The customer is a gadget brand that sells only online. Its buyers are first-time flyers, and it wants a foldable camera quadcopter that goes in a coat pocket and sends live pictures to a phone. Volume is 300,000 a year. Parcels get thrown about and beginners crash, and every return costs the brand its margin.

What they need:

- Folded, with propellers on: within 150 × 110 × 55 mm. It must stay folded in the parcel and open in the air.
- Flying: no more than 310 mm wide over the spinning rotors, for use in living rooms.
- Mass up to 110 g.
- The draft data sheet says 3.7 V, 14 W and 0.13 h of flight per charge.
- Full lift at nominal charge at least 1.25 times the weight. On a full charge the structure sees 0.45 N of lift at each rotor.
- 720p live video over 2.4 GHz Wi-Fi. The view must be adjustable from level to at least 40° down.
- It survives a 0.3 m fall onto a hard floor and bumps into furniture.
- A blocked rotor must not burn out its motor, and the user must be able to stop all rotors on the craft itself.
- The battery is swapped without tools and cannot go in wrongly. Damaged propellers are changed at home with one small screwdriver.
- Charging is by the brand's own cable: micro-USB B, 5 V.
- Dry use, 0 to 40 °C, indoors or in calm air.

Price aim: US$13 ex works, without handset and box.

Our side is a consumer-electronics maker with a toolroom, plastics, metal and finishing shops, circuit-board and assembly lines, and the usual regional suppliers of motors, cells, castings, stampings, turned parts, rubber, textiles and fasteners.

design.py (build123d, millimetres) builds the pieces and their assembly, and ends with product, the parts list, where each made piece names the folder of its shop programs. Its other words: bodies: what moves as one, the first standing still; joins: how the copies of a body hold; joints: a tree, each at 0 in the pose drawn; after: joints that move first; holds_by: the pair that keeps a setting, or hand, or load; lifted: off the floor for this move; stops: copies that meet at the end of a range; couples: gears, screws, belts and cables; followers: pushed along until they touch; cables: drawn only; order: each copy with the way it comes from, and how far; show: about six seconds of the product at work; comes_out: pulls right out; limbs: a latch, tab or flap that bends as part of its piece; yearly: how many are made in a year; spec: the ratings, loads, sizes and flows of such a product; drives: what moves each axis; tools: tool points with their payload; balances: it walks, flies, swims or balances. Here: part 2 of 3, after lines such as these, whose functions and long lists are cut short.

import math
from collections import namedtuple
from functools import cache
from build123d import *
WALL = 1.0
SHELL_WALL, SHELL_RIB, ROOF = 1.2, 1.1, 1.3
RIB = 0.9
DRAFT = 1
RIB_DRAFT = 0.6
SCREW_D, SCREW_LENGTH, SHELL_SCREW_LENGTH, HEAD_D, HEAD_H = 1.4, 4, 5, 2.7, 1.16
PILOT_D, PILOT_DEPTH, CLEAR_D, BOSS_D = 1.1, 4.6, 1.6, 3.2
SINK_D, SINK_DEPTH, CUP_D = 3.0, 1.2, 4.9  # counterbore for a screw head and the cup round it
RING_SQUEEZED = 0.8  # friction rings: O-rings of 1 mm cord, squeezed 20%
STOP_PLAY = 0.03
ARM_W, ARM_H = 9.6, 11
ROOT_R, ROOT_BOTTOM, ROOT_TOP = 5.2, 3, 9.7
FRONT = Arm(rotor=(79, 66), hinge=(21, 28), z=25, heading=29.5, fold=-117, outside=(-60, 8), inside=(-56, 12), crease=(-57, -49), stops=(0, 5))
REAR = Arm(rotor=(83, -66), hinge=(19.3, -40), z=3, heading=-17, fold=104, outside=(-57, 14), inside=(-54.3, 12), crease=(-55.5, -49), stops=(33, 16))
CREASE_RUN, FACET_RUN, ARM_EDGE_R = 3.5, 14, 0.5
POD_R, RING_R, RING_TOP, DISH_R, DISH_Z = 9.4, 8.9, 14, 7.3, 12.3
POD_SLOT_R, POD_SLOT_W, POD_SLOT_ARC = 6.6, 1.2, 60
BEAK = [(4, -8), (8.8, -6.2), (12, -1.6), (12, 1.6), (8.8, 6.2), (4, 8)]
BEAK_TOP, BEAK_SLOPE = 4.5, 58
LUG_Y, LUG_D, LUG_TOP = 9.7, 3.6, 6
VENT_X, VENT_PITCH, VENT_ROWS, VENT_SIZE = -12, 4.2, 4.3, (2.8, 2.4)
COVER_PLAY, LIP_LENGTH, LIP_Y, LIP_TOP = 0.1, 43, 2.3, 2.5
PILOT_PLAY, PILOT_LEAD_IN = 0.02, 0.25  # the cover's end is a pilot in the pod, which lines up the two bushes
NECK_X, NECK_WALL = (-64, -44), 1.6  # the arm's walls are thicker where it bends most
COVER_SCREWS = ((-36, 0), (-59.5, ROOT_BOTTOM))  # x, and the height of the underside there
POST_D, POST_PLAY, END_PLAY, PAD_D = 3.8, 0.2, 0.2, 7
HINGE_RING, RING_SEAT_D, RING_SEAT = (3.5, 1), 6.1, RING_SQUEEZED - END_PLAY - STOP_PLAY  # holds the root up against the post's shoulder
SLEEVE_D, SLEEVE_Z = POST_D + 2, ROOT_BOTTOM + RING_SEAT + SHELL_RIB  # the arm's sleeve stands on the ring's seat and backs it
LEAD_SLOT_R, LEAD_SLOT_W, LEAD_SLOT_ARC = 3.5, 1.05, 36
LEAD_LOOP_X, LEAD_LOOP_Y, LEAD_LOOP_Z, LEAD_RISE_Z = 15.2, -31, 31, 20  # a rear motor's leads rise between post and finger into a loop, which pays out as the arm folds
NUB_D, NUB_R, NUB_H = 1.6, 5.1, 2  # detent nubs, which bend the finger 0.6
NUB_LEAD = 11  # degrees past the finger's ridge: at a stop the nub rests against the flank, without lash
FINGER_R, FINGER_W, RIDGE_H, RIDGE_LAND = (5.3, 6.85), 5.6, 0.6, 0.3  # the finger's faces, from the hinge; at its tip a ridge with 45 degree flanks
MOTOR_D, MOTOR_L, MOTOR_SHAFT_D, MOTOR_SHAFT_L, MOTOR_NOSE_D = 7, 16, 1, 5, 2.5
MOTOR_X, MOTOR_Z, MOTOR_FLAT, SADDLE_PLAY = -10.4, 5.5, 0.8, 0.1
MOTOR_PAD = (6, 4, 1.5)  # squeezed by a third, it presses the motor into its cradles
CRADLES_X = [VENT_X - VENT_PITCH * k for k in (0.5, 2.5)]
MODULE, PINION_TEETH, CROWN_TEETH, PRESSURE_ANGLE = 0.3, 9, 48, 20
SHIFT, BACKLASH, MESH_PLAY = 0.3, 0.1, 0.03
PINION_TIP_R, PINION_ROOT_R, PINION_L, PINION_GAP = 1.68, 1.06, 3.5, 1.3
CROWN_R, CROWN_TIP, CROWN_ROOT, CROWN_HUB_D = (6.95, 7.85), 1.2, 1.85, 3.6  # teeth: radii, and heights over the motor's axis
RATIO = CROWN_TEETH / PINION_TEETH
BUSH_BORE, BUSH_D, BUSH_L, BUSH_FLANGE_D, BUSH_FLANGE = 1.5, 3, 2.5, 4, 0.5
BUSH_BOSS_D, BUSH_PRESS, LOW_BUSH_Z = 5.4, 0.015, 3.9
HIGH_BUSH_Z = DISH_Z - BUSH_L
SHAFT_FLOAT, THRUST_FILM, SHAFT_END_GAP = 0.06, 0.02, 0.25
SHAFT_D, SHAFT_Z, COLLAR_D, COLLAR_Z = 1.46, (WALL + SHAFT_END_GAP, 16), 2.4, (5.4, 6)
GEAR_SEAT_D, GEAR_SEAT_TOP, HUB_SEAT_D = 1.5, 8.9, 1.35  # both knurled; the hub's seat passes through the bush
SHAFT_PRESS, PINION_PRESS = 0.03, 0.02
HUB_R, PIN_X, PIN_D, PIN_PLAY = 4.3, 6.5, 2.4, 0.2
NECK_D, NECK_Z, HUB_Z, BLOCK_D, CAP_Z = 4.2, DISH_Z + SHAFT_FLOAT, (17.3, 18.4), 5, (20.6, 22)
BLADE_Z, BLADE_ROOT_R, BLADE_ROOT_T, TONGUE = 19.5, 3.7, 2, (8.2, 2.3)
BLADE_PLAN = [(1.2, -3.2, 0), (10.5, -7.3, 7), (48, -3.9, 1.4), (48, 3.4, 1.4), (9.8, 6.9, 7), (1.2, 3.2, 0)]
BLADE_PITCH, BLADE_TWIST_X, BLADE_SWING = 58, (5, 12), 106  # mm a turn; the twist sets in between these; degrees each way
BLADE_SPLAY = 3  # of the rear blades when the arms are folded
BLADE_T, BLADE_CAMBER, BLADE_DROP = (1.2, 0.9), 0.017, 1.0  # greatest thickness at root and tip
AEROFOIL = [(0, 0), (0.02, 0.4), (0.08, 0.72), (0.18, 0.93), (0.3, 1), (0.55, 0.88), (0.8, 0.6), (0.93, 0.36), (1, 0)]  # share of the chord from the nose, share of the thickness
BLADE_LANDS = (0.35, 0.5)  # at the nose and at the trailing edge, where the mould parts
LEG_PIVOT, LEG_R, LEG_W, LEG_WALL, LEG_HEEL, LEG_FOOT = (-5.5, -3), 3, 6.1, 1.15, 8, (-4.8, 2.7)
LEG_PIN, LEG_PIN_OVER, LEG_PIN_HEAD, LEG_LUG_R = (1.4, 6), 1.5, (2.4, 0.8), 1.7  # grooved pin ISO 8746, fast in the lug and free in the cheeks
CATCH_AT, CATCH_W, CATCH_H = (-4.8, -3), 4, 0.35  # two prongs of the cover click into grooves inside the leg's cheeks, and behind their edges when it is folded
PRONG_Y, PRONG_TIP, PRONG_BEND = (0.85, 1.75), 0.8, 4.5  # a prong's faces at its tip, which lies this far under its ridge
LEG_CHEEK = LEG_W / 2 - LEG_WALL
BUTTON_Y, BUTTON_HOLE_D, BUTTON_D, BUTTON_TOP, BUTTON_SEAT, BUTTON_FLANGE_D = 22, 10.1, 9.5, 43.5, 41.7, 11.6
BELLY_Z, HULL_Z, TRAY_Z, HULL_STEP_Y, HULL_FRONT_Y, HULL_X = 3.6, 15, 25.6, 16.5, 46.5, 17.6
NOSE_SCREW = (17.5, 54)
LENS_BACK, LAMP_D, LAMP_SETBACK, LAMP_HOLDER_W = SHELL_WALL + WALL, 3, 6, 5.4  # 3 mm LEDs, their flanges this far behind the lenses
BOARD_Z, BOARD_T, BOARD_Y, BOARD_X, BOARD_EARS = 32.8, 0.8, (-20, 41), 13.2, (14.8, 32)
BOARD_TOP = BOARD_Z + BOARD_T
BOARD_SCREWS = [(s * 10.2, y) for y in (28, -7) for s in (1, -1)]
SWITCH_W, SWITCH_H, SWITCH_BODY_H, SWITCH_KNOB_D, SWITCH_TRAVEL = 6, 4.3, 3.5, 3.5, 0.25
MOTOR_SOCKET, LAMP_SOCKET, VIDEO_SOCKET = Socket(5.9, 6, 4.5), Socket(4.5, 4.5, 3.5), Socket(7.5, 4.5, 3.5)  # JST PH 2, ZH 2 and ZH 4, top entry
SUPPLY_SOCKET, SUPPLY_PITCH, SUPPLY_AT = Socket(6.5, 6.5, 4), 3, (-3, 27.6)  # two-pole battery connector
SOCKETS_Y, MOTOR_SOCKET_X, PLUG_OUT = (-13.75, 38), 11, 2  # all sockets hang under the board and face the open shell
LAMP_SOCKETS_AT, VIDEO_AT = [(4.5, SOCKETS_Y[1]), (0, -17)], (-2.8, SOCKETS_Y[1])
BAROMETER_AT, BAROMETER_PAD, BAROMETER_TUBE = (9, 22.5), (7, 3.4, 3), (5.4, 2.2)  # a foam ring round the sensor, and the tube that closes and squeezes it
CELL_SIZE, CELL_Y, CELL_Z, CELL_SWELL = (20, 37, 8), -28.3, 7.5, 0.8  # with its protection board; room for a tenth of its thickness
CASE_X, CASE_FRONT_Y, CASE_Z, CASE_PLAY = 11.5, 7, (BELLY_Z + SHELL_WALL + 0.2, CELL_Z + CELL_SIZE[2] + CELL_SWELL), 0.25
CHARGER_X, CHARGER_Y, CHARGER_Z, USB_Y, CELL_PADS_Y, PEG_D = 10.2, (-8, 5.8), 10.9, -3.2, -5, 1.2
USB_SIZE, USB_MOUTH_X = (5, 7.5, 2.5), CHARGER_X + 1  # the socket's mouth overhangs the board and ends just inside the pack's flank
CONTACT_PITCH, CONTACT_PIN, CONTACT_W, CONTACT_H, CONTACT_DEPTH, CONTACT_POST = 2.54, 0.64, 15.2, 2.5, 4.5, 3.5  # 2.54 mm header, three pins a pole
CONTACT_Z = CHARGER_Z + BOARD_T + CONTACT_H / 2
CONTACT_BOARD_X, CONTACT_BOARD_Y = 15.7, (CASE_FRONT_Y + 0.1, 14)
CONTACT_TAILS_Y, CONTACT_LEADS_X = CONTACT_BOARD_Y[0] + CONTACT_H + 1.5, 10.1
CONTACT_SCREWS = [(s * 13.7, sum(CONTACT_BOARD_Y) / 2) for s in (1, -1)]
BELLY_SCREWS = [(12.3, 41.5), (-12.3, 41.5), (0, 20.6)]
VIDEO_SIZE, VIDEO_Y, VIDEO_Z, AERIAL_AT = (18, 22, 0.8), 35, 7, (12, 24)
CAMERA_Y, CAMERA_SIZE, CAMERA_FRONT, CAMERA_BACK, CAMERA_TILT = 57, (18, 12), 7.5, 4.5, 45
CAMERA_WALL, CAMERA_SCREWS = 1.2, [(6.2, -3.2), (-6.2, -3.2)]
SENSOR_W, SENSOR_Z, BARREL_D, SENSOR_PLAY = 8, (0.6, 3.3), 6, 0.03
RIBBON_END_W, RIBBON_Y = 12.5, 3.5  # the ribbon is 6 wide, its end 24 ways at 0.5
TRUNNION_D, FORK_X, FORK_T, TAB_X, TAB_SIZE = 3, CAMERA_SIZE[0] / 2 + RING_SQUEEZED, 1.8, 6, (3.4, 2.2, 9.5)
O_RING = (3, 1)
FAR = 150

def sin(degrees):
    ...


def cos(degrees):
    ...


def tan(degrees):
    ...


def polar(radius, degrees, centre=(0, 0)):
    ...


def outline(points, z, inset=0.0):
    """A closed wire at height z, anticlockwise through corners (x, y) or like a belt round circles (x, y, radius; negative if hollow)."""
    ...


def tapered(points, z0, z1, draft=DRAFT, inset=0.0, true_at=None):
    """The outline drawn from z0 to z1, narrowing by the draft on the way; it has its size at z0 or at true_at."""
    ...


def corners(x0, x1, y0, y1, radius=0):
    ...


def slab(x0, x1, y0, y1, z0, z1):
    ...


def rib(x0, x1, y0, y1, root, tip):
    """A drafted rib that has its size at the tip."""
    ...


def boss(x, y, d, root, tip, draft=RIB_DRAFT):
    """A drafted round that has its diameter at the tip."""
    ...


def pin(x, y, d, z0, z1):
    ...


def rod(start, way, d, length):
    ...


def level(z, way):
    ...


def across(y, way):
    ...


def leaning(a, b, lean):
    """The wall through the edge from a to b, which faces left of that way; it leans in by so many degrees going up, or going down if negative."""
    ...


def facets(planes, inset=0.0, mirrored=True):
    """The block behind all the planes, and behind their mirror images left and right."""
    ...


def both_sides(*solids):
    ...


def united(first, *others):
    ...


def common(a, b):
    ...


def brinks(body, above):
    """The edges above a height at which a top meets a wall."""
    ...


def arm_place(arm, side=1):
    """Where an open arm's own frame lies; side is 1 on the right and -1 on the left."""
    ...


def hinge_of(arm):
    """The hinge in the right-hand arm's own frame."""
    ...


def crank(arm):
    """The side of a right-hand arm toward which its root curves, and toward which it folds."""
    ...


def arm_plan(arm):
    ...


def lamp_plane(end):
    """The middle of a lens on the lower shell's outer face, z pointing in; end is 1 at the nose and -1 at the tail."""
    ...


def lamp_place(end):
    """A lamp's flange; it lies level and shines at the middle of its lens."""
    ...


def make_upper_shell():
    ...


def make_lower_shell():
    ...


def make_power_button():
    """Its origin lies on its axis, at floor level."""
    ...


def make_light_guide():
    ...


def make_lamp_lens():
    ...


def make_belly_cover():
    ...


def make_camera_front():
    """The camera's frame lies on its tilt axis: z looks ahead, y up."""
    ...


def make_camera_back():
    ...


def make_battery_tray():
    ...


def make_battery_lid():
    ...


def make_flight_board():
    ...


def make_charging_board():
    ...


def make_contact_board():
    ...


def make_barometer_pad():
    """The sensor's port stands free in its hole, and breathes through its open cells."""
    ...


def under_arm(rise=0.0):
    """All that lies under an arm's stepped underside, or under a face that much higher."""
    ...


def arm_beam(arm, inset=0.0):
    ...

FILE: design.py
def arm_body(arm, inset=0.0):
    """The arm and its pod as a solid, carried on below the underside; with an inset, the room in it."""
    pod = boss(0, 0, 2 * (POD_R - inset - ARM_H * tan(DRAFT)), -2, ARM_H - inset, DRAFT)
    ring = boss(0, 0, 2 * (RING_R - 0.3 - inset), ARM_H - 2, DISH_Z - inset if inset else RING_TOP, 5)
    if not inset:
        ring = ring.fillet(ARM_EDGE_R, brinks(ring, RING_TOP - 0.1))
    slope = Plane((BEAK[2][0], 0, BEAK_TOP), z_dir=(sin(BEAK_SLOPE), 0, cos(BEAK_SLOPE))).offset(-inset)
    beak = tapered(BEAK, -2, ARM_H - 0.5 - 1.2 * inset, DRAFT, inset, true_at=0).split(slope, Keep.BOTTOM)
    return united(arm_beam(arm, inset), pod, ring, beak)


def ear_notches():
    return [slab(-LUG_D / 2 - COVER_PLAY, LUG_D / 2 + COVER_PLAY, s * (POD_R - 2), s * (POD_R + 3), -1, WALL) for s in (1, -1)]


def lead_angle(arm):
    """Where the motor leads leave the root, in the arm's frame: toward the body's middle at half of the swing."""
    return 180 - arm.heading - arm.fold / 2


def lead_slit(arm):
    """Through this the leads are laid into their slot from the side, with their plug on."""
    slit = tapered(corners(LEAD_SLOT_R, ROOT_R + 1.5, -LEAD_SLOT_W / 2, LEAD_SLOT_W / 2), 0, ROOT_TOP, true_at=ROOT_TOP)
    return Location(hinge_of(arm), lead_angle(arm)) * slit


def hinge_bore(arm):
    """It has the post's draft."""
    return boss(*hinge_of(arm), POST_D + POST_PLAY, ARM_H, SLEEVE_Z)


def pilot_inset():
    return WALL + 2 * WALL * tan(DRAFT) + PILOT_PLAY


def catch_centre():
    """x and z of the leg's catch in the arm's frame."""
    return LEG_PIVOT[0] - CATCH_AT[0], LEG_PIVOT[1] + CATCH_AT[1]


def prong():
    """A springy half of the leg's catch; its ridge has 45 degree flanks and ends."""
    (x, z), half, foot, crest = catch_centre(), CATCH_W / 2, PRONG_Y[1] - 0.05, LEG_CHEEK + CATCH_H - STOP_PLAY
    flank = crest - foot + 0.06
    ridge = Plane((x, 0, z), x_dir=(1, 0, 0), z_dir=(0, 1, 0)) * tapered(corners(-half, half, -flank, flank), foot, crest, 45)
    return united(rib(x - half, x + half, *PRONG_Y, 0, z - PRONG_TIP), ridge)


@cache
def arm_shell(arm):
    hinge = hinge_of(arm)
    with BuildPart() as shell:
        add(arm_body(arm))
        add([boss(*polar(RING_R - 0.2, angle), 1.7, root, ARM_H + 1) for angle, root in ((90, LUG_TOP - 1), (270, LUG_TOP - 1), (0, ARM_H - 3))])
        lugs = [boss(0, s * LUG_Y, LUG_D - 0.1, WALL, LUG_TOP) for s in (1, -1)]  # for the cover's screws
        add([lug.fillet(ARM_EDGE_R, brinks(lug, LUG_TOP - 0.1)) for lug in lugs])
        for angle in (180 - arm.heading - crank(arm) * NUB_LEAD, 180 - arm.heading - arm.fold + crank(arm) * NUB_LEAD):  # detent nubs
            add(boss(*polar(NUB_R, angle, hinge), NUB_D, ROOT_BOTTOM - 1, ROOT_BOTTOM + NUB_H))
        add([arm_body(arm, WALL), under_arm(), boss(0, 0, 2 * DISH_R, RING_TOP + 1, DISH_Z, 3)], mode=Mode.SUBTRACT)
        add([pin(0, s * (LUG_Y - 0.1), 2.1, LUG_TOP - 0.45, LUG_TOP) - pin(0, 0, 2 * (RING_R + 0.75), 0, ARM_H) for s in (1, -1)], mode=Mode.SUBTRACT)
        add([*ear_notches(), boss(0, 0, 2 * (POD_R - WALL - 0.1), 0, PILOT_LEAD_IN + 0.1, 45)], mode=Mode.SUBTRACT)
        neck = common(arm_beam(arm, WALL / 2), tapered(corners(*NECK_X, -20, 20), ARM_H, 0, 3))
        add(neck - arm_beam(arm, NECK_WALL) - under_arm(WALL + COVER_PLAY))
        add(common(arm_beam(arm, WALL / 2), slab(-FAR, COVER_SCREWS[1][0], -FAR, FAR, ROOT_TOP - NECK_WALL, ARM_H)))  # the root's roof carries the sleeve and is as thick as the neck
        # Bush seat, motor cradles and stops, screw bosses and the hinge's sleeve
        roof, half = ARM_H - WALL / 2, ARM_W / 2 - 0.7
        add([boss(0, 0, BUSH_BOSS_D, DISH_Z - WALL / 2, HIGH_BUSH_Z), boss(*hinge, SLEEVE_D, ROOT_TOP - WALL / 2, SLEEVE_Z)])
        can = rod((MOTOR_X, 0, MOTOR_Z), (-1, 0, 0), MOTOR_D, MOTOR_L)
        add([rib(x - RIB / 2, x + RIB / 2, -half, half, roof, MOTOR_Z + 0.8) - can for x in CRADLES_X])
        add([rib(MOTOR_X + 0.08, MOTOR_X + 0.08 + RIB, -half, half, roof, MOTOR_Z + MOTOR_NOSE_D / 2 + 0.2), rib(MOTOR_X - MOTOR_L - 0.08 - RIB, MOTOR_X - MOTOR_L - 0.08, -half, half, roof, MOTOR_Z + 1.8)])
        add([boss(x, 0, BOSS_D, (ROOT_TOP if z else ARM_H) - WALL / 2, z + SINK_DEPTH + WALL) for x, z in COVER_SCREWS])
        pilots = [pin(x, 0, PILOT_D, z, z + SINK_DEPTH + PILOT_DEPTH) for x, z in COVER_SCREWS] + [pin(0, s * LUG_Y, PILOT_D, 0, PILOT_DEPTH) for s in (1, -1)]
        add([*pilots, pin(0, 0, BUSH_D - BUSH_PRESS, MOTOR_Z, RING_TOP), hinge_bore(arm)], mode=Mode.SUBTRACT)
        # Vents over the motor, slots in the pod's dish, and the leads' way out of the root
        with BuildSketch(Plane.XY.offset(ARM_H)):
            with Locations((VENT_X - 1.5 * VENT_PITCH, 0)), GridLocations(VENT_PITCH, VENT_ROWS, 4, 2):
                SlotOverall(*VENT_SIZE)
        extrude(amount=-WALL, mode=Mode.SUBTRACT)
        with BuildSketch(Plane.XY.offset(DISH_Z)):
            with PolarLocations(0, 3):
                Polygon((0, 0), polar(RING_R, -POD_SLOT_ARC / 2), polar(RING_R, POD_SLOT_ARC / 2), align=None)
            Circle(POD_SLOT_R + POD_SLOT_W / 2, mode=Mode.INTERSECT)
            Circle(POD_SLOT_R - POD_SLOT_W / 2, mode=Mode.SUBTRACT)
        extrude(amount=-WALL, mode=Mode.SUBTRACT)
        with BuildSketch(Plane.XY.offset(ROOT_TOP)):
            SlotArc(CenterArc(hinge, LEAD_SLOT_R, lead_angle(arm) - LEAD_SLOT_ARC / 2, LEAD_SLOT_ARC, mode=Mode.PRIVATE), LEAD_SLOT_W)
        extrude(amount=-NECK_WALL, mode=Mode.SUBTRACT)
        add(lead_slit(arm), mode=Mode.SUBTRACT)
    return shell.part


@cache
def arm_cover(arm):  # closes the arm from below
    hinge, inset = hinge_of(arm), WALL + COVER_PLAY
    with BuildPart() as cover:
        strip = tapered(arm_plan(arm), 0, ROOT_BOTTOM + WALL, 0, inset + (ROOT_BOTTOM + WALL) * tan(DRAFT))
        add(strip)
        with BuildSketch():
            Circle(POD_R - pilot_inset())
            add(Face(outline(BEAK, 0, pilot_inset())))
            SlotCenterToCenter(2 * LUG_Y, LUG_D, rotation=90)
        extrude(amount=WALL)
        add(under_arm(WALL), mode=Mode.INTERSECT)
        add(under_arm(), mode=Mode.SUBTRACT)
        add([common(strip, slab(-LIP_LENGTH, 0, s * LIP_Y, s * ARM_W, WALL, LIP_TOP)) for s in (1, -1)])  # lips that stiffen it and find the channel
        add([boss(0, 0, BUSH_BOSS_D, WALL, LOW_BUSH_Z), boss(*hinge, RING_SEAT_D + 1.6, ROOT_BOTTOM + WALL, SLEEVE_Z)])
        add(rib(MOTOR_X + MOTOR_SHAFT_L + 0.3, -BUSH_D / 2 - 0.8, -SHELL_RIB / 2, SHELL_RIB / 2, WALL, MOTOR_Z - 0.8))  # keeps the pinion on its shaft
        add([boss(x, 0, CUP_D, z + WALL, z + SINK_DEPTH + WALL) for x, z in COVER_SCREWS])
        can = rod((MOTOR_X, 0, MOTOR_Z - SADDLE_PLAY), (-1, 0, 0), MOTOR_D, MOTOR_L)
        add([rib(x - SHELL_RIB / 2, x + SHELL_RIB / 2, -3.3, 3.3, WALL, 3) - can for x in CRADLES_X])
        holes = [pin(0, 0, BUSH_D - BUSH_PRESS, WALL, LOW_BUSH_Z), pin(*hinge, POST_D + POST_PLAY, 0, ARM_H), pin(*hinge, RING_SEAT_D, 0, ROOT_BOTTOM + RING_SEAT),
                 *(pin(0, s * LUG_Y, CLEAR_D, 0, WALL) for s in (1, -1))]
        add(holes + [hole for x, z in COVER_SCREWS for hole in (pin(x, 0, SINK_D, z, z + SINK_DEPTH), pin(x, 0, CLEAR_D, z, ARM_H))], mode=Mode.SUBTRACT)
        with BuildSketch():
            with Locations((MOTOR_X - MOTOR_L - 1.5, 0)), GridLocations(VENT_PITCH - 0.4, 2.7, 2, 2):
                SlotOverall(2.6, 1.6)
        extrude(amount=WALL, mode=Mode.SUBTRACT)
        if arm is FRONT:  # the lug on which the leg turns, and its catch
            x, z = LEG_PIVOT
            add(common(rib(x - LEG_LUG_R, x + LEG_LUG_R, COVER_PLAY - LEG_CHEEK, LEG_CHEEK - COVER_PLAY, 0, z - LEG_LUG_R), slab(x - 3, x + 3, -3, 3, z, 0) + rod((x, -3, z), (0, 1, 0), 2 * LEG_LUG_R, 6)))
            add(rod((x, -3, z), (0, 1, 0), LEG_PIN[0], 6), mode=Mode.SUBTRACT)
            add([prong(), prong().mirror(Plane.XZ)])
    return cover.part


def make_motor_pad():
    length, width, thick = MOTOR_PAD
    with BuildPart() as pad:
        with BuildSketch():
            RectangleRounded(length, width, 0.8)
        extrude(amount=thick)
    return pad.part


def left_hand(piece):
    with BuildPart() as left:
        add(piece.mirror(Plane.XZ))
    return left.part


def make_front_right_arm():
    return arm_shell(FRONT)


def make_front_left_arm():
    return left_hand(arm_shell(FRONT))


def make_rear_right_arm():
    return arm_shell(REAR)


def make_rear_left_arm():
    return left_hand(arm_shell(REAR))


def make_front_right_cover():
    return arm_cover(FRONT)


def make_front_left_cover():
    return left_hand(arm_cover(FRONT))


def make_rear_right_cover():
    return arm_cover(REAR)


def make_rear_left_cover():
    return left_hand(arm_cover(REAR))


def leg_back():
    """The leg's open, outboard side, from heel to foot."""
    return leaning((LEG_W, -LEG_HEEL, LEG_R), (0, -LEG_HEEL, LEG_R), -math.degrees(math.atan2(LEG_HEEL + LEG_FOOT[0], FRONT.z)))


def leg_pocket():
    floor = -FRONT.z - LEG_PIVOT[1]
    sides = Plane((LEG_CHEEK, 0, 0), z_dir=(1, tan(RIB_DRAFT), 0))
    channel = facets([sides, Plane((0, 0, floor + LEG_WALL + 0.1), z_dir=(0, tan(DRAFT), -1)), Plane((0, LEG_R - LEG_WALL, 0), z_dir=(0, 1, (LEG_FOOT[1] - LEG_R) / -floor)), level(LEG_R + 2, 1), across(-LEG_HEEL - 4, -1)])
    return united(channel, facets([sides, Plane((0, 0, -LEG_LUG_R - 0.4), z_dir=(0, tan(DRAFT), -1)), level(LEG_R + 2, 1), across(LEG_R + 1, 1), across(0, -1)]))


def leg_hole(length):
    return rod((-LEG_W / 2 - 0.5, 0, 0), (1, 0, 0), LEG_PIN_OVER + 0.1, length)


def leg_grooves():
    """A V inside each cheek, which runs out at the open side."""
    (y, z), root = CATCH_AT, LEG_CHEEK + CATCH_H + 0.05
    vee = Plane((0, 0, z), x_dir=(1, 0, 0), z_dir=(0, 1, 0)) * tapered([(root, 0), (root - 1, 1), (root - 1, -1)], -LEG_HEEL - 1, y + CATCH_W / 2 + 0.5, RIB_DRAFT, true_at=y)
    return both_sides(vee)


def make_leg():
    """A channel that turns about x; its closed side faces +y, the way it folds."""
    floor = -FRONT.z - LEG_PIVOT[1]
    with BuildPart() as leg:
        with BuildSketch(Plane.YZ):
            with BuildLine():
                Polyline((0, LEG_R - 0.1), (-LEG_HEEL, LEG_R), (LEG_FOOT[0], floor), (LEG_FOOT[1] - 1.1, floor + 0.1), (LEG_FOOT[1], floor + 1.2), (LEG_R - 0.02, -LEG_R), (LEG_R - 0.1, 0))
                RadiusArc((LEG_R - 0.1, 0), (0, LEG_R - 0.1), 0.1 - LEG_R)
            make_face()
        extrude(amount=LEG_W, both=True)
        bevel = Plane((LEG_W / 2 - 0.7, LEG_R, 0), z_dir=(1, 1, (LEG_FOOT[1] - LEG_R) / -floor))
        add(facets([Plane((LEG_W / 2, 0, 0), z_dir=(1, tan(RIB_DRAFT), 0)), bevel]), mode=Mode.INTERSECT)
        add([leg_pocket(), *leg_grooves(), leg_hole(2 * LEG_W)], mode=Mode.SUBTRACT)
    return leg.part


# Rotor drive


def involute(degrees):
    return tan(degrees) - math.radians(degrees)


def pinion_tooth(radius):
    """The pressure angle, and the half angle of the pinion's tooth in radians, at a radius."""
    angle = math.degrees(math.acos(min(MODULE * PINION_TEETH / 2 * cos(PRESSURE_ANGLE) / radius, 1)))
    return angle, (math.pi / 2 + 2 * SHIFT * tan(PRESSURE_ANGLE)) / PINION_TEETH + involute(PRESSURE_ANGLE) - involute(angle)


def flatted(undersize, z0, z1):
    """A length of the motor's shaft with its flat."""
    return pin(0, 0, MOTOR_SHAFT_D - undersize, z0, z1).split(Plane.YZ.offset(MOTOR_FLAT - MOTOR_SHAFT_D / 2 - undersize / 2), Keep.BOTTOM)


def make_pinion():
    base = MODULE * PINION_TEETH / 2 * cos(PRESSURE_ANGLE)
    radii, pitch = [base, (2 * base + PINION_TIP_R) / 3, PINION_TIP_R], 360 / PINION_TEETH
    half = [math.degrees(pinion_tooth(r)[1]) for r in radii]
    with BuildPart() as pinion:
        with BuildSketch():
            with BuildLine():
                for at in (k * pitch for k in range(PINION_TEETH)):
                    for s in (-1, 1):
                        Line(polar(PINION_ROOT_R, at + s * half[0]), polar(base, at + s * half[0]))
                        ThreePointArc(*[polar(r, at + s * h) for r, h in zip(radii, half)])
                    CenterArc((0, 0), PINION_TIP_R, at - half[2], 2 * half[2])
                    CenterArc((0, 0), PINION_ROOT_R, at + half[0], pitch - 2 * half[0])
            make_face()
        extrude(amount=PINION_L)
        add(flatted(PINION_PRESS, 0, PINION_L), mode=Mode.SUBTRACT)
    return pinion.part


def crown_tooth(radius):
    """The section of a crown tooth: the rack that rolls with the pinion at this radius."""
    rolling = radius / RATIO
    angle, half = pinion_tooth(rolling)
    width = [2 * math.pi * radius / CROWN_TEETH - 2 * rolling * half + 2 * (h - MESH_PLAY - rolling) * tan(angle) - BACKLASH for h in (CROWN_TIP, CROWN_ROOT)]
    return Wire.make_polygon([(radius, s * w / 2, MOTOR_Z + h) for s, w, h in ((-1, width[0], CROWN_TIP), (1, width[0], CROWN_TIP), (1, width[1], CROWN_ROOT), (-1, width[1], CROWN_ROOT))])


def make_crown_gear():
    inner, outer = CROWN_R
    with BuildPart() as gear:
        with BuildSketch(Plane.XY.offset(MOTOR_Z + CROWN_ROOT)):
            Circle(outer + 0.05)
            Circle(inner - 0.9, mode=Mode.SUBTRACT)
            Circle(CROWN_HUB_D / 2 + 0.8)
            with PolarLocations(inner / 2, 3):
                Rectangle(inner - 1, 2)
        extrude(amount=WALL)
        with PolarLocations(0, CROWN_TEETH, 180 / CROWN_TEETH):
            add(Solid.make_loft([crown_tooth(inner), crown_tooth(outer)], ruled=True))
        add(pin(0, 0, CROWN_HUB_D, COLLAR_Z[1], HIGH_BUSH_Z - BUSH_FLANGE - THRUST_FILM))
        Hole((GEAR_SEAT_D - SHAFT_PRESS) / 2)
    return gear.part


def shaft_profile():
    (low, high), edge = SHAFT_Z, 0.1
    r, gear, hub, collar = SHAFT_D / 2, GEAR_SEAT_D / 2, HUB_SEAT_D / 2, COLLAR_D / 2
    return [(0, low), (r - edge, low), (r, low + edge), (r, COLLAR_Z[0]), (collar, COLLAR_Z[0]), (collar, COLLAR_Z[1]), (gear, COLLAR_Z[1]), (gear, GEAR_SEAT_TOP), (r, GEAR_SEAT_TOP),
            (r, NECK_Z), (hub, NECK_Z + edge), (hub, high - edge), (hub - edge, high), (0, high)]


def make_rotor_shaft():
    """Knurled under the gear and under the hub."""
    with BuildPart() as shaft:
        with BuildSketch(Plane.XZ):
            Polygon(*shaft_profile(), align=None)
        revolve(axis=Axis.Z)
    return shaft.part


# Propeller


def make_hub():
    with BuildPart() as hub:
        with BuildSketch(Plane.XY.offset(HUB_Z[0])):
            SlotCenterToCenter(2 * PIN_X, 2 * HUB_R)
        extrude(amount=HUB_Z[1] - HUB_Z[0])
        add([boss(0, 0, NECK_D, HUB_Z[0], NECK_Z), pin(0, 0, BLOCK_D, HUB_Z[1], CAP_Z[0] - WALL)])
        with BuildSketch(Plane.XY.offset(HUB_Z[1])):
            with GridLocations(2 * PIN_X, 0, 2, 1):
                Circle(PIN_D / 2)
        extrude(amount=CAP_Z[0] + 0.4 - HUB_Z[1])
        chamfer(hub.edges().group_by(Axis.Z)[-1], 0.15)
        add([pin(0, 0, HUB_SEAT_D - SHAFT_PRESS, NECK_Z, SHAFT_Z[1]), pin(0, 0, PILOT_D, SHAFT_Z[1], CAP_Z[0]), boss(0, 0, HUB_SEAT_D - SHAFT_PRESS, NECK_Z, NECK_Z + 0.3, 40)], mode=Mode.SUBTRACT)
    return hub.part


def make_hub_cap():
    low, high = CAP_Z
    with BuildPart() as cap:
        with BuildSketch(Plane.XY.offset(low)):
            SlotCenterToCenter(2 * PIN_X, 2 * HUB_R)
        extrude(amount=high - low)
        fillet(cap.edges().group_by(Axis.Z)[-1], 0.4)
        add(pin(0, 0, BLOCK_D, low - WALL, low))
        with Locations((0, 0, high)):
            CounterBoreHole(CLEAR_D / 2, SINK_D / 2 + 0.2, high - low)
        add([pin(s * PIN_X, 0, PIN_D + 0.1, low, low + 0.5) for s in (1, -1)], mode=Mode.SUBTRACT)
    return cap.part


def blade_height(x, y):
    """The twisted, cambered mean surface, at x from the blade's pin."""
    t = min(max((x - BLADE_TWIST_X[0]) / (BLADE_TWIST_X[1] - BLADE_TWIST_X[0]), 0), 1)
    blend, out = t * t * (3 - 2 * t), min(max(x / BLADE_PLAN[2][0], 0), 1)
    return blend * (y * BLADE_PITCH / (2 * math.pi * (max(x, 0) + PIN_X)) - BLADE_CAMBER * y * y - BLADE_DROP * (1 - out / 2))


def blade_line(x, half):
    return Edge.make_spline([(x, y, blade_height(x, y)) for y in (-half, 0, half)], parameters=[0, 1, 2])


def blade_section(x, tail, nose):
    """The aerofoil at x, between the y of its two edges."""
    thick, faces = BLADE_T[0] + (BLADE_T[1] - BLADE_T[0]) * x / BLADE_PLAN[2][0], []
    upright = math.hypot(1, blade_height(x, 0.5) - blade_height(x, -0.5))  # thicknesses count square to the chord
    for side in (1, -1):
        lands = [BLADE_LANDS[along > 0.3] for along, _ in AEROFOIL]
        spots = [(nose + (tail - nose) * along, side * upright * (land + (thick - land) * share) / 2) for (along, share), land in zip(AEROFOIL, lands)]
        faces.append(Edge.make_spline([(x, y, blade_height(x, y) + z) for y, z in spots], parameters=[math.sqrt(along) for along, _ in AEROFOIL]))
    top, bottom = faces
    return Wire([top, Edge.make_line(top @ 1, bottom @ 1), bottom, Edge.make_line(bottom @ 0, top @ 0)])


def under_blade(first, last, half, depth):
    """All that lies under the blade's mean surface."""
    lines = [blade_line(x, half) for x in range(first, last + 1, 2)]
    return Solid.make_loft([Wire([line, *Wire.make_polygon([line @ 1, ((line @ 1).X, half, -depth), ((line @ 0).X, -half, -depth), line @ 0], close=False).edges()]) for line in lines])


@cache
def make_blade_b():
    """Turns anticlockwise; its origin lies on its pin."""
    with BuildPart() as blade:
        with BuildSketch(mode=Mode.PRIVATE) as plan:
            Polygon(*[p[:2] for p in BLADE_PLAN], align=None)
            for x, y, radius in BLADE_PLAN:
                if radius:
                    fillet(plan.vertices().sort_by_distance((x, y))[0], radius)
        root, (tip, _, corner) = BLADE_PLAN[0][0], BLADE_PLAN[2]
        span = [root + (tip - corner - root) * k / 30 for k in range(31)]
        rounding = [tip - corner + corner * sin(angle) for angle in range(0, 81, 16)]
        for stations in (span, rounding):
            chords = [common(extrude(plan.sketch, 1, mode=Mode.PRIVATE), slab(x, x + 0.001, -FAR, FAR, 0, 1)).bounding_box() for x in stations]
            add(Solid.make_loft([blade_section(x, chord.min.Y, chord.max.Y) for x, chord in zip(stations, chords)]))
        add(tapered([(0, 0, BLADE_ROOT_R - 0.1), (TONGUE[0], 0, TONGUE[1])], -4, BLADE_ROOT_T / 2, 0) - under_blade(-6, 14, 6, 6))
        Cylinder(BLADE_ROOT_R, BLADE_ROOT_T)
        Hole((PIN_D + PIN_PLAY) / 2)
    return blade.part


def make_blade_a():
    return left_hand(make_blade_b())


# Bought parts


def make_screw(length=SCREW_LENGTH):
    with BuildPart() as screw:
        with BuildSketch(Plane.XZ):
            Polygon((0, -length), (0.15, -length), (SCREW_D / 2, 1.12 - length), (SCREW_D / 2, 0), (HEAD_D / 2, 0), (HEAD_D / 2, 0.67), (0.95, HEAD_H), (0, HEAD_H), align=None)
        revolve(axis=Axis.Z)
        with BuildSketch(Plane.XY.offset(HEAD_H)):
            Rectangle(1.6, 0.36)
            Rectangle(0.36, 1.6)
        extrude(amount=-0.6, mode=Mode.SUBTRACT)
    return screw.part


def make_leg_pin():
    (d, length), (head_d, head_h), tip, ridge = LEG_PIN, LEG_PIN_HEAD, 0.4, 0.1
    with BuildPart() as grooved:
        with BuildSketch():
            Circle(d / 2)
            for side in (-17, 17):  # a ridge stands up on both sides of each groove
                with PolarLocations(LEG_PIN_OVER / 2 - ridge, 3, start_angle=side):
                    Circle(ridge)
            with PolarLocations(d / 2, 3):
                Rectangle(0.28, 0.28, rotation=45, mode=Mode.SUBTRACT)
        extrude(amount=tip - length)
        add(boss(0, 0, d - 0.3, tip - length, -length, 18))
        with BuildSketch(Plane.XZ):
            with BuildLine():
                TangentArc((0, head_h), (head_d / 2, 0), tangent=(1, 0))
                Polyline((head_d / 2, 0), (0, 0), (0, head_h))
            make_face()
        revolve(axis=Axis.Z)
    return grooved.part


def make_motor_can():
    with BuildPart() as can:
        with Locations((0, 0, -MOTOR_L / 2)):
            Cylinder(MOTOR_D / 2, MOTOR_L)
        fillet(can.edges().group_by(Axis.Z)[-1], 0.4)
        add(pin(0, 0, MOTOR_NOSE_D, 0, 0.5))
        add([pin(0, 0, MOTOR_D - 1, -MOTOR_L, 0.4 - MOTOR_L), pin(0, 0, MOTOR_SHAFT_D + 0.06, 2 - MOTOR_L, 0.5)], mode=Mode.SUBTRACT)
    return can.part


def make_motor_shaft():
    with BuildPart() as shaft:
        add([pin(0, 0, MOTOR_SHAFT_D, 3 - MOTOR_L, PINION_GAP), flatted(0, PINION_GAP, MOTOR_SHAFT_L)])
        chamfer(shaft.edges().group_by(Axis.Z)[-1], 0.1)
    return shaft.part


def make_bush():
    with BuildPart() as bush:
        add([pin(0, 0, BUSH_D, 0, -BUSH_L), pin(0, 0, BUSH_FLANGE_D, 0, BUSH_FLANGE)])
        Hole(BUSH_BORE / 2)
        chamfer(bush.edges().group_by(Axis.Z)[0], 0.15)
    return bush.part


def make_switch_body():
    with BuildPart() as body:
        Box(SWITCH_W, SWITCH_W, SWITCH_BODY_H, align=(Align.CENTER, Align.CENTER, Align.MIN))
        with Locations((0, 0, 0.15)), GridLocations(7.4, 4.5, 2, 2):
            Box(1.6, 0.7, 0.3)
        with Locations((0, 0, SWITCH_BODY_H)):
            Hole(SWITCH_KNOB_D / 2 + 0.1, 0.8 + SWITCH_TRAVEL)
    return body.part


def make_switch_plunger():
    with BuildPart() as plunger:
        add(pin(0, 0, SWITCH_KNOB_D, SWITCH_BODY_H - 0.8, SWITCH_H))
        chamfer(plunger.edges().group_by(Axis.Z)[-1], 0.15)
    return plunger.part

def plug_shape(size, play):
    """A plug with its key on top; the socket's mouth lies at the origin and faces +y."""
    w, low, high = size.width / 2 - 0.5 + play, 0.5 - play, size.height - 0.8 + play
    return [slab(-w, w, 1.2 - size.depth, PLUG_OUT, low, high), slab(-0.5 - play, 0.5 + play, 1.2 - size.depth, PLUG_OUT, low, size.height + play)]


def make_socket(size):
    with BuildPart() as socket:
        Box(*size, align=(Align.CENTER, Align.MAX, Align.MIN))
        add(plug_shape(size, 0), mode=Mode.SUBTRACT)
    return socket.part


def make_plug(size):
    with BuildPart() as plug:
        add(plug_shape(size, 0.01))
    return plug.part


def make_led():
    with BuildPart() as led:
        add([pin(0, 0, 3.8, 0, 1), pin(0, 0, LAMP_D, 1, 3.7), *(slab(s, s * 1.5, -0.25, 0.25, -4, 0) for s in (1, -1))])
        with Locations((0, 0, 3.7)):
            Sphere(LAMP_D / 2)
    return led.part


def make_camera_module():
    with BuildPart() as module:
        add([slab(-SENSOR_W / 2, SENSOR_W / 2, -SENSOR_W / 2, SENSOR_W / 2, *SENSOR_Z), pin(0, 0, BARREL_D, SENSOR_Z[1], CAMERA_FRONT - 0.2)])
        with Locations((0, 0, CAMERA_FRONT - 0.2)):
            CounterSinkHole(1, 2.2, 1, 130)
    return module.part


def make_friction_ring(bore, cord):
    with BuildPart() as ring:
        Torus((bore + cord) / 2, cord / 2)
    return ring.part


def make_video_board():
    w, l, t = VIDEO_SIZE
    with BuildPart() as board:
        Box(w, l, t, align=(Align.CENTER, Align.CENTER, Align.MIN))
        add([slab(-7, 3, -9.5, -1.5, t, t + 1.6), slab(-RIBBON_END_W / 2 - 1.5, RIBBON_END_W / 2 + 1.5, l / 2 - 4, l / 2 - 1, t, t + 1.2), slab(-3, 3, 0.5, 3.5, t, t + 3)])  # radio's shield, ribbon clamp, lead socket
    return board.part


def make_cell():
    with BuildPart() as cell:
        Box(*CELL_SIZE, align=(Align.CENTER, Align.CENTER, Align.MIN))
        fillet(cell.edges().filter_by(Axis.Y), 1.2)
    return cell.part


def contact_places(y):
    return [(CONTACT_PITCH * (k - 2.5), y) for k in range(6)]


def contact_pin(y0, y1, draft=0, play=0.0):
    """A square pin or its hole, from y0 to y1 at the contacts' height; it has its size at y1."""
    half = CONTACT_PIN / 2 + play
    return Plane((0, 0, CONTACT_Z), x_dir=(1, 0, 0), z_dir=(0, 1, 0)) * tapered(corners(-half, half, -half, half), y0, y1, draft, true_at=y1)


def make_battery_socket():
    with BuildPart() as socket:
        add(slab(-CONTACT_W / 2, CONTACT_W / 2, CASE_FRONT_Y - CONTACT_DEPTH, CASE_FRONT_Y, CONTACT_Z - CONTACT_H / 2, CONTACT_Z + CONTACT_H / 2))
        with Locations(*contact_places(0)):
            add([contact_pin(CASE_FRONT_Y, CASE_FRONT_Y - CONTACT_DEPTH + 0.5, play=0.02), contact_pin(CASE_FRONT_Y, CASE_FRONT_Y - 0.6, 45, 0.02)], mode=Mode.SUBTRACT)
    return socket.part


def make_usb_socket():
    """A micro-USB B socket on the charging board, with its tongue; the mouth faces +x."""
    (depth, wide, high), sheet, low = USB_SIZE, 0.25, CHARGER_Z + BOARD_T
    back, half = USB_MOUTH_X - depth, wide / 2
    with BuildPart() as socket:
        add(slab(back, USB_MOUTH_X, USB_Y - half, USB_Y + half, low, low + high))
        add(slab(back + 0.5, USB_MOUTH_X + 1, USB_Y - half + sheet, USB_Y + half - sheet, low + sheet, low + high - sheet), mode=Mode.SUBTRACT)
        add(slab(back + 0.3, USB_MOUTH_X - 0.8, USB_Y - 1.75, USB_Y + 1.75, low + 0.95, low + 1.5))
    return socket.part


def make_contact_header():
    face, half = CONTACT_BOARD_Y[0], CONTACT_PIN / 2
    tip = face - CONTACT_POST
    with BuildPart() as header:
        add(slab(-CONTACT_W / 2, CONTACT_W / 2, face, face + CONTACT_H, CONTACT_Z - CONTACT_H / 2, CONTACT_Z + CONTACT_H / 2))
        with Locations(*contact_places(0)):
            add([contact_pin(tip + 0.4, CONTACT_TAILS_Y + half), contact_pin(tip + 0.4, tip, 25, -0.19), slab(-half, half, CONTACT_TAILS_Y - half, CONTACT_TAILS_Y + half, CHARGER_Z + BOARD_T, CONTACT_Z)])
    return header.part


# Where things stand


def under_board(at, size, turn=0):
    """A socket that hangs under the flight board, mouth down."""
    return Location((*at, BOARD_Z - size.depth), turn) * Pos(Y=-size.height / 2) * Rot(X=-90)


Corner = namedtuple("Corner", "name arm side spin hub swings leads")  # spin: 1 anticlockwise; hub: its heading; swings: each blade's angle from straight
CORNERS = [
    Corner("front right", FRONT, 1, 1, 145, (-3, 102), ("white", "black")),
    Corner("front left", FRONT, -1, -1, 69, (75, -10), ("red", "blue")),
    Corner("rear right", REAR, 1, -1, 59, (-1, 87), ("red", "blue")),
    Corner("rear left", REAR, -1, 1, 163, (-30, 95), ("white", "black")),
]
DOWN = Rot(180, 0, 0)
ARMS = [arm_place(c.arm, c.side) for c in CORNERS]
MOTORS = [at * Plane((MOTOR_X, 0, MOTOR_Z), x_dir=(0, 0, 1), z_dir=(1, 0, 0)).location for at in ARMS]
HUBS = [Location(at.position, (0, 0, c.hub)) for at, c in zip(ARMS, CORNERS)]
BLADES = [[at * Rot(Z=180 * k) * Pos(PIN_X, 0, BLADE_Z) * Rot(Z=c.swings[k]) for k in (0, 1)] for at, c in zip(HUBS, CORNERS)]
LEGS = [at * Pos(LEG_PIVOT[0], 0, LEG_PIVOT[1]) * Rot(Z=90) for at in ARMS[:2]]
CAMERA = Plane((0, CAMERA_Y, HULL_Z), x_dir=(-1, 0, 0), z_dir=(0, 1, 0)).location
LAMPS = [lamp_place(end) for end in (1, -1)]
MOTOR_SOCKETS = [under_board((c.side * MOTOR_SOCKET_X, SOCKETS_Y[c.arm is FRONT]), MOTOR_SOCKET, 90 - 90 * c.side) for c in CORNERS]
LAMP_SOCKETS = [under_board(at, LAMP_SOCKET) for at in LAMP_SOCKETS_AT]
VIDEO_SOCKET_AT, SUPPLY_SOCKET_AT = under_board(VIDEO_AT, VIDEO_SOCKET), under_board(SUPPLY_AT, SUPPLY_SOCKET)
COVER_SEATS = [*((x, 0, z + SINK_DEPTH) for x, z in COVER_SCREWS), (0, LUG_Y, 0), (0, -LUG_Y, 0)]
SHELL_SEATS = [(s * x, y, z + SINK_DEPTH) for x, y, z in ((*FRONT.hinge, TRAY_Z), (*REAR.hinge, BELLY_Z), (*NOSE_SCREW, TRAY_Z)) for s in (1, -1)]


def spot(place, point=(0, 0, 0)):
    return list((place * Pos(point)).position)


def way(place, direction):
    return list((place * Pos(direction)).position - place.position)


def copies(name, *numbers):
    return [f"{name}-{n}" for n in numbers]


def plug_end(size):
    """The height at which the leads leave a plug."""
    return BOARD_Z - size.depth - PLUG_OUT


def motor_lead(k, wire):
    """From the motor along the arm, past the bosses, round the hinge post, up through the root and to the plug; wire is 1 or -1."""
    c, at, body = CORNERS[k], ARMS[k], f"{CORNERS[k].name} arm"
    hinge, leave = hinge_of(c.arm), lead_angle(c.arm) - wire * 14
    local = [((MOTOR_X - MOTOR_L + 0.4, wire * 1.4, MOTOR_Z), (-1, 0, 0)), ((COVER_SCREWS[0][0], wire * 2.6, MOTOR_Z), (-1, 0, 0)), ((COVER_SCREWS[1][0] + 2, wire * 2.2, 7), (-1, 0, 0))]
    turn = 90 if wire > 0 else 270
    local += [((COVER_SCREWS[1][0] - 1, wire * 2.2, 7), (-1, crank(c.arm) * 0.2, 0))] * (wire != crank(c.arm))
    local += [((*polar(LEAD_SLOT_R, turn - wire * (25 if abs(leave - turn) < 60 else 0), hinge), 5.7), (*polar(wire, turn + 90 - wire * (25 if abs(leave - turn) < 60 else 0)), 0)),
              ((*polar(LEAD_SLOT_R, leave, hinge), ROOT_TOP - WALL / 2), (*polar(wire * 0.25, leave + 90), 1))]
    points = [[body, spot(at, (x, c.side * y, z)), way(at, (dx, c.side * dy, dz))] for (x, y, z), (dx, dy, dz) in local]
    x, y, z = MOTOR_SOCKET_X + wire, SOCKETS_Y[c.arm is FRONT], plug_end(MOTOR_SOCKET)
    if c.arm is FRONT:
        rest = [((17 + wire * 0.4, 29, 38.2 - wire * 0.4), (0, 1, 0)), ((16.4 + wire * 0.4, 39, 37.4), (-0.3, 1, -0.3)), ((x + 1, y + 5.2, 31), (-0.2, 0, -1)), ((x, y + 5, z), (0, 0, -1)), ((x, y + 2.5, z - 2.5), (0, -1, 0))]
    else:
        rest = [((LEAD_LOOP_X + wire * 0.4, c.arm.hinge[1] + 1, LEAD_RISE_Z), (0, 0.4, 1)), ((LEAD_LOOP_X + wire * 0.4, LEAD_LOOP_Y, LEAD_LOOP_Z), (0, 1, 0)), ((x, y - 2.8, z - 2.8), (0, 1, 0))]
    rest.append(((x, y, z), (0, 0, 1)))
    return {"d": 0.65, "finish": f"{c.leads[wire < 0]} plastic", "through": points + [["frame", [c.side * x, y, z], [c.side * dx, dy, dz]] for (x, y, z), (dx, dy, dz) in rest]}


def loop(*points):
    return [["frame", list(point), list(direction)] for point, direction in points]


def lamp_lead(k, wire):
    """Lamp and socket are both on the upper shell."""
    (x, y), z, end = LAMP_SOCKETS_AT[k], plug_end(LAMP_SOCKET), 1 - 2 * k
    x += wire * 0.75
    between = [((wire * 1.25 + 1, 50, 29), (0.2, -1, -0.2)), ((x, y + 6.3, z + 0.3), (0, -0.6, -1))] if k == 0 else [((x, -32, z - 1.5), (0, 1, 0))]
    return {"d": 0.6, "finish": "red plastic" if wire > 0 else "black plastic", "through": loop(
        (spot(LAMPS[k], (wire * 1.25, 0, -4)), (0, -end, 0)), *between, ((x, y + end * 2.6, z - 2.6), (0, -end, 0)), ((x, y, z), (0, 0, 1)))}


def supply_lead(side, colour):
    """From the contact board forward, away from the battery's bay, to its plug over the window."""
    x, y, z = SUPPLY_AT[0] + side * SUPPLY_PITCH / 2, SUPPLY_AT[1], plug_end(SUPPLY_SOCKET)
    out, bend = side * CONTACT_LEADS_X, 5.2
    return {"d": 1.5, "finish": f"{colour} rubber", "through": loop(
        ((out, CONTACT_TAILS_Y, CHARGER_Z + BOARD_T), (0, 0, 1)), ((out, CONTACT_TAILS_Y + 7, z - bend), (0, 1, 0)), ((x + side * 9, y - bend, z - bend), (0, 1, 0)),
        ((x + side * (bend - 0.6), y - 0.3, z - bend + 0.2), (-side, 0.3, 0.1)), ((x, y, z), (0, 0, 1)))}


def arm_steps(k):
    c, at, n, title = CORNERS[k], ARMS[k], k + 1, CORNERS[k].name.capitalize()
    up, down = [0, 0, 1], [0, 0, -1]
    ahead = way(at, (0, c.side, 0))
    leg = [{"put": [f"Leg-{n}"], "from": down, "travel": 12}, {"put": [f"Leg pin-{n}"], "from": ahead, "travel": 12}] if c.arm is FRONT else []
    return [
        {"group": f"{c.name} spindle", "steps": [{"put": [f"Rotor shaft-{n}"]}, {"put": [f"Crown gear-{n}"], "from": up, "travel": 12}]},
        {"group": f"{c.name} motor", "steps": [{"put": [f"Motor can-{n}", f"Motor shaft-{n}"]}, {"put": [f"Pinion-{n}"], "from": way(at, (1, 0, 0)), "travel": 6}]},
        {"group": f"{c.name} cover", "steps": [{"put": [f"{title} cover-1"]}, {"put": [f"Bush-{n + 4}", f"Motor pad-{n}"], "from": up, "travel": 6}, *leg]},
        {"group": f"{c.name} arm", "steps": [
            {"put": [f"{title} arm-1"]}, {"put": [f"Bush-{n}"], "from": down, "travel": 15}, {"put": [f"@{c.name} spindle"], "from": down, "travel": 20},
            {"put": [f"Hub-{n}"], "from": up, "travel": 8},  # pressed down onto a shim while an anvil backs the shaft, before the motor is in
            {"put": [f"@{c.name} motor"], "from": down, "travel": 12}, {"put": [f"@{c.name} cover"], "from": down, "travel": 10},
            {"put": copies("Cover screw", *range(4 * k + 1, 4 * k + 5)), "from": down, "travel": 8}]},
    ]


def blade_copy(k, which):
    c = CORNERS[k]
    return f"Blade {'B' if c.spin > 0 else 'A'}-{2 * (c.arm is REAR) + which + 1}"


def stowed(c):
    """Rotor and blade angles that let an arm fold: the hub lies across it; a front arm's blades lie back over it, a rear arm's point on, clear of the hull."""
    (x, y), (x0, y0) = c.arm.rotor, c.arm.hinge
    outward = math.degrees(math.atan2(y - y0, c.side * (x - x0)))
    turn = c.spin * (outward + 90 - c.hub) % 180
    heading = outward + 180 if c.arm is FRONT else outward - c.side * BLADE_SPLAY
    pose = {f"{c.name} blade {k + 1}": (heading - c.hub - c.spin * turn + 180 * (1 - k)) % 360 - 180 - c.swings[k] for k in (0, 1)}
    return {f"{c.name} rotor": turn, **pose, **({f"{c.name} leg": 90} if c.arm is FRONT else {})}


def before_folding(c):
    """Both propellers on that side are stowed first, and the front arm folds before the rear one."""
    front, rear = (other for other in CORNERS if other.side == c.side)
    return {**stowed(front), **stowed(rear), **({f"{front.name} fold": abs(FRONT.fold)} if c is rear else {})}


if __name__ == "__main__":
    screw, bush, lens, led, ring = make_screw(), make_bush(), make_lamp_lens(), make_led(), make_friction_ring(*O_RING)
    leg, leg_pin = make_leg(), make_leg_pin()
    shell_screw, hinge_ring, motor_pad = make_screw(SHELL_SCREW_LENGTH), make_friction_ring(*HINGE_RING), make_motor_pad()
    can, motor_shaft, pinion, gear, shaft = make_motor_can(), make_motor_shaft(), make_pinion(), make_crown_gear(), make_rotor_shaft()
    hub, cap, blade_a, blade_b = make_hub(), make_hub_cap(), make_blade_a(), make_blade_b()
    motor_socket, motor_plug, lamp_socket, lamp_plug = make_socket(MOTOR_SOCKET), make_plug(MOTOR_SOCKET), make_socket(LAMP_SOCKET), make_plug(LAMP_SOCKET)
    assembly = Compound(children=[
        Pos() * make_upper_shell(),  # Upper shell-1
        Pos() * make_lower_shell(),  # Lower shell-1
        Pos() * make_belly_cover(),  # Belly cover-1
        Pos(0, BUTTON_Y) * make_power_button(),  # Power button-1
        Pos() * make_light_guide(),  # Light guide-1
        lamp_plane(1).location * lens,  # Nose lens-1
        lamp_plane(-1).location * lens,  # Tail lens-1
        LAMPS[0] * led,  # Nose lamp-1
        LAMPS[1] * led,  # Tail lamp-1
        *[Pos(seat) * DOWN * shell_screw for seat in SHELL_SEATS],  # Shell screw
        *[Pos(c.side * c.arm.hinge[0], c.arm.hinge[1], c.arm.z + ROOT_BOTTOM + RING_SEAT - RING_SQUEEZED / 2) * hinge_ring for c in CORNERS],  # Hinge ring
        *[Pos(x, y, HULL_Z - WALL) * DOWN * screw for x, y in BELLY_SCREWS],  # Belly screw
        Pos(Z=BOARD_Z) * make_flight_board(),  # Flight board-1
        *[Pos(x, y, BOARD_Z) * DOWN * screw for x, y in BOARD_SCREWS],  # Board screw
        Pos(0, BUTTON_Y, BOARD_TOP) * make_switch_body(),  # Switch body-1
        Pos(0, BUTTON_Y, BOARD_TOP) * make_switch_plunger(),  # Switch plunger-1
        Pos(*BAROMETER_AT, BOARD_TOP) * make_barometer_pad(),  # Barometer pad-1
        *[at * motor_socket for at in MOTOR_SOCKETS],  # Motor socket
        *[at * motor_plug for at in MOTOR_SOCKETS],  # Motor plug
        *[at * lamp_socket for at in LAMP_SOCKETS],  # Lamp socket
        *[at * lamp_plug for at in LAMP_SOCKETS],  # Lamp plug
        VIDEO_SOCKET_AT * make_socket(VIDEO_SOCKET),  # Video socket-1
        VIDEO_SOCKET_AT * make_plug(VIDEO_SOCKET),  # Video plug-1
        SUPPLY_SOCKET_AT * make_socket(SUPPLY_SOCKET),  # Supply socket-1
        SUPPLY_SOCKET_AT * make_plug(SUPPLY_SOCKET),  # Supply plug-1
        Pos(Z=CHARGER_Z) * make_contact_board(),  # Contact board-1
        Pos() * make_contact_header(),  # Contact header-1
        *[Pos(x, y, CHARGER_Z + BOARD_T) * screw for x, y in CONTACT_SCREWS],  # Contact screw
        Pos(0, VIDEO_Y, VIDEO_Z) * make_video_board(),  # Video board-1
        CAMERA * make_camera_front(),  # Camera front-1
        CAMERA * make_camera_back(),  # Camera back-1
        CAMERA * make_camera_module(),  # Camera module-1
        *[CAMERA * Pos(x, y, -WALL) * DOWN * screw for x, y in CAMERA_SCREWS],  # Camera screw
        *[Pos(s * (CAMERA_SIZE[0] / 2 + FORK_X) / 2, CAMERA_Y, HULL_Z) * Rot(Y=90) * ring for s in (1, -1)],  # Friction ring
        Pos() * make_battery_tray(),  # Battery tray-1
        Pos() * make_battery_lid(),  # Battery lid-1
        Pos(0, CELL_Y, CELL_Z) * make_cell(),  # Cell-1
        Pos(Z=CHARGER_Z) * make_charging_board(),  # Charging board-1
        Pos() * make_battery_socket(),  # Battery socket-1
        Pos() * make_usb_socket(),  # USB socket-1
        ARMS[0] * make_front_right_arm(),  # Front right arm-1
        ARMS[1] * make_front_left_arm(),  # Front left arm-1
        ARMS[2] * make_rear_right_arm(),  # Rear right arm-1
        ARMS[3] * make_rear_left_arm(),  # Rear left arm-1
        ARMS[0] * make_front_right_cover(),  # Front right cover-1
        ARMS[1] * make_front_left_cover(),  # Front left cover-1
        ARMS[2] * make_rear_right_cover(),  # Rear right cover-1
        ARMS[3] * make_rear_left_cover(),  # Rear left cover-1
        *[at * Pos(seat) * DOWN * screw for at in ARMS for seat in COVER_SEATS],  # Cover screw
        *[at * leg for at in LEGS],  # Leg
        *[at * Rot(Y=90 * c.side) * Pos(Z=LEG_W / 2 + COVER_PLAY) * leg_pin for at, c in zip(LEGS, CORNERS)],  # Leg pin
        *[at * Pos(Z=HIGH_BUSH_Z) * DOWN * bush for at in ARMS],  # Bush
        *[at * Pos(Z=LOW_BUSH_Z) * bush for at in ARMS],  # Bush
        *[at * Pos(sum(CRADLES_X) / 2, 0, WALL) * motor_pad for at in ARMS],  # Motor pad
        *[at * can for at in MOTORS],  # Motor can
        *[at * motor_shaft for at in MOTORS],  # Motor shaft
        *[at * Pos(Z=PINION_GAP) * pinion for at in MOTORS],  # Pinion
        *[at * gear for at in ARMS],  # Crown gear
        *[at * shaft for at in ARMS],  # Rotor shaft
        *[at * hub for at in HUBS],  # Hub
        *[at * cap for at in HUBS],  # Hub cap
        *[at * Pos(Z=CAP_Z[0]) * screw for at in HUBS],  # Hub screw
        *[at * blade_a for pair, c in zip(BLADES, CORNERS) if c.spin < 0 for at in pair],  # Blade A
        *[at * blade_b for pair, c in zip(BLADES, CORNERS) if c.spin > 0 for at in pair],  # Blade B
    ])

GREY, BLACK = "#2b3035 plastic", "#27272a plastic"
MOTOR = "coreless brushed motor 7 x 16, shaft 1 with a flat, 3.7 V, 55000 rpm, 0.9 ohm, 1.1 A rated, 4.1 A stalled; two clockwise (red and blue leads), two anticlockwise"
SWITCH = "tactile switch 6 x 6 x 4.3, surface mount, 1.6 N"
TURNS = 360 * 6
NUMBERED = list(enumerate(CORNERS, 1))
FINGER_ROOM = (FINGER_R[0] - 0.2, FINGER_R[1] + 0.3)


def prong_room(side):
    (x, z), (near, far) = catch_centre(), sorted((side * 0.2, side * LEG_W / 2))
    return [[x - CATCH_W / 2 - 0.3, near, z - PRONG_TIP - 0.2], [x + CATCH_W / 2 + 0.3, far, -0.1]]


def moulded(folder, material="ABS", finish=GREY):
    return {"folder": folder, "material": material, "finish": finish}


def bought(name, material, finish, grams):
    return {"bought": name, "material": material, "finish": finish, "grams": grams}


product = {
    "name": "Folding camera quadcopter",
    "yearly": 300000,
    "balances": True,
    "pieces": {
        **{name: moulded(name.lower().replace(" ", "_")) for name in ("Upper shell", "Lower shell", "Belly cover")},
        **{f"{c.name.capitalize()} {part}": moulded(f"{c.name} {part}".replace(" ", "_")) for c in CORNERS for part in ("arm", "cover")},
        **{name: moulded(name.lower().replace(" ", "_"), finish=BLACK) for name in ("Leg", "Hub cap", "Camera front", "Camera back", "Battery tray", "Battery lid")},
        "Power button": moulded("power_button", finish="#3c4044 plastic"),
        "Light guide": moulded("light_guide", "PC", "#b4bac0 plastic"),
        "Nose lens": moulded("lamp_lens", "PC", "clear"),
        "Tail lens": moulded("lamp_lens", "PC", "clear"),
        "Hub": moulded("hub", "acetal (POM)", BLACK),
        "Blade A": moulded("blade_a", "PP", BLACK),
        "Blade B": moulded("blade_b", "PP", BLACK),
        "Pinion": moulded("pinion", "PA6", "white plastic"),
        "Crown gear": moulded("crown_gear", "acetal (POM)", "white plastic"),
        "Rotor shaft": {"folder": "rotor_shaft", "material": "stainless steel 304", "finish": "steel"},
        "Flight board": {"folder": "flight_board", "material": "FR4", "finish": "green"},
        "Charging board": {"folder": "charging_board", "material": "FR4", "finish": "green"},
        "Contact board": {"folder": "contact_board", "material": "FR4", "finish": "green"},
        "Motor pad": {"folder": "motor_pad", "material": "foam", "finish": "black foam"},
        "Barometer pad": {"folder": "barometer_pad", "material": "foam", "finish": "black foam"},
        **{f"{use} screw": {"bought": f"TAPPING {SCREW_D}x{SCREW_LENGTH}", "finish": "nickel"} for use in ("Belly", "Board", "Contact", "Camera", "Cover", "Hub")},
        "Shell screw": {"bought": f"TAPPING {SCREW_D}x{SHELL_SCREW_LENGTH}", "finish": "nickel"},
        "Hinge ring": {"bought": "ORING {}x{}".format(*HINGE_RING)},
        "Leg pin": bought("grooved pin {} x {}, round head, steel, ISO 8746".format(*LEG_PIN), "mild steel", "blackened steel", 0.09),
        "Friction ring": {"bought": "ORING {}x{}".format(*O_RING)},
        "Bush": bought("flanged sintered bush 1.5 x 3 x 2.5, flange 4 x 0.5, oiled", "sintered bronze", "bronze", 0.12),
        "Motor can": bought(MOTOR, "steel, nickel plated", "nickel", 2.6),
        "Motor shaft": bought(MOTOR, "stainless steel", "steel", 0.15),
        "Switch body": bought(SWITCH, "pa6", "black plastic", 0.25),
        "Switch plunger": bought(SWITCH, "pom", "grey plastic", 0.025),
        "Nose lamp": {"bought": "LED 3", "finish": "clear"},
        "Tail lamp": {"bought": "LED 3", "finish": "red plastic"},
        "Motor socket": bought("JST PH socket, 2 pins, top entry, 2 A", "pa6", "white plastic", 0.16),
        "Motor plug": bought("JST PH plug, 2 pins, keyed, 2 A", "pa6", "white plastic", 0.1),
        "Lamp socket": bought("JST ZH socket, 2 pins, top entry, 1 A", "pa6", "white plastic", 0.07),
        "Lamp plug": bought("JST ZH plug, 2 pins, keyed, 1 A", "pa6", "white plastic", 0.03),
        "Video socket": bought("JST ZH socket, 4 pins, top entry, 1 A", "pa6", "white plastic", 0.11),
        "Video plug": bought("JST ZH plug, 4 pins, keyed, 1 A", "pa6", "white plastic", 0.04),
        "Supply socket": bought("battery connector socket, 2 round pins, top entry, keyed, 9 A", "pa6, brass", "white plastic", 0.25),
        "Supply plug": bought("battery connector plug, 2 poles, keyed, 9 A", "pa6, brass", "white plastic", 0.25),
        "Contact header": bought("pin header 1 x 6, pitch 2.54, right angle, posts 3.5, gold flash, 3 A a pin", "pa6, brass", "black plastic", 0.35),
        "Battery socket": bought("socket strip 1 x 6, pitch 2.54, low profile, side entry, surface mount, gold flash, 3 A a pin", "pa6, brass", "black plastic", 0.35),
        "USB socket": bought("micro-USB B socket, surface mount, 5 contacts", "stainless steel", "steel", 0.3),
        "Cell": bought("lithium polymer pouch cell 802035, 3.7 V, 500 mAh, 25 C, 8 x 20 x 37 with protection board and 10k thermistor", "foil pouch, lithium polymer", "silver foil", 12.5),
        "Video board": bought("Wi-Fi video module 2.4 GHz, 720p, 3.7 V 1 W, with wire aerial", "circuit board", "blue", 2.0),
        "Camera module": bought("camera module 8 x 8, 2 MP, wide angle, with ribbon", "lcp, glass", "black plastic", 0.5),
    },
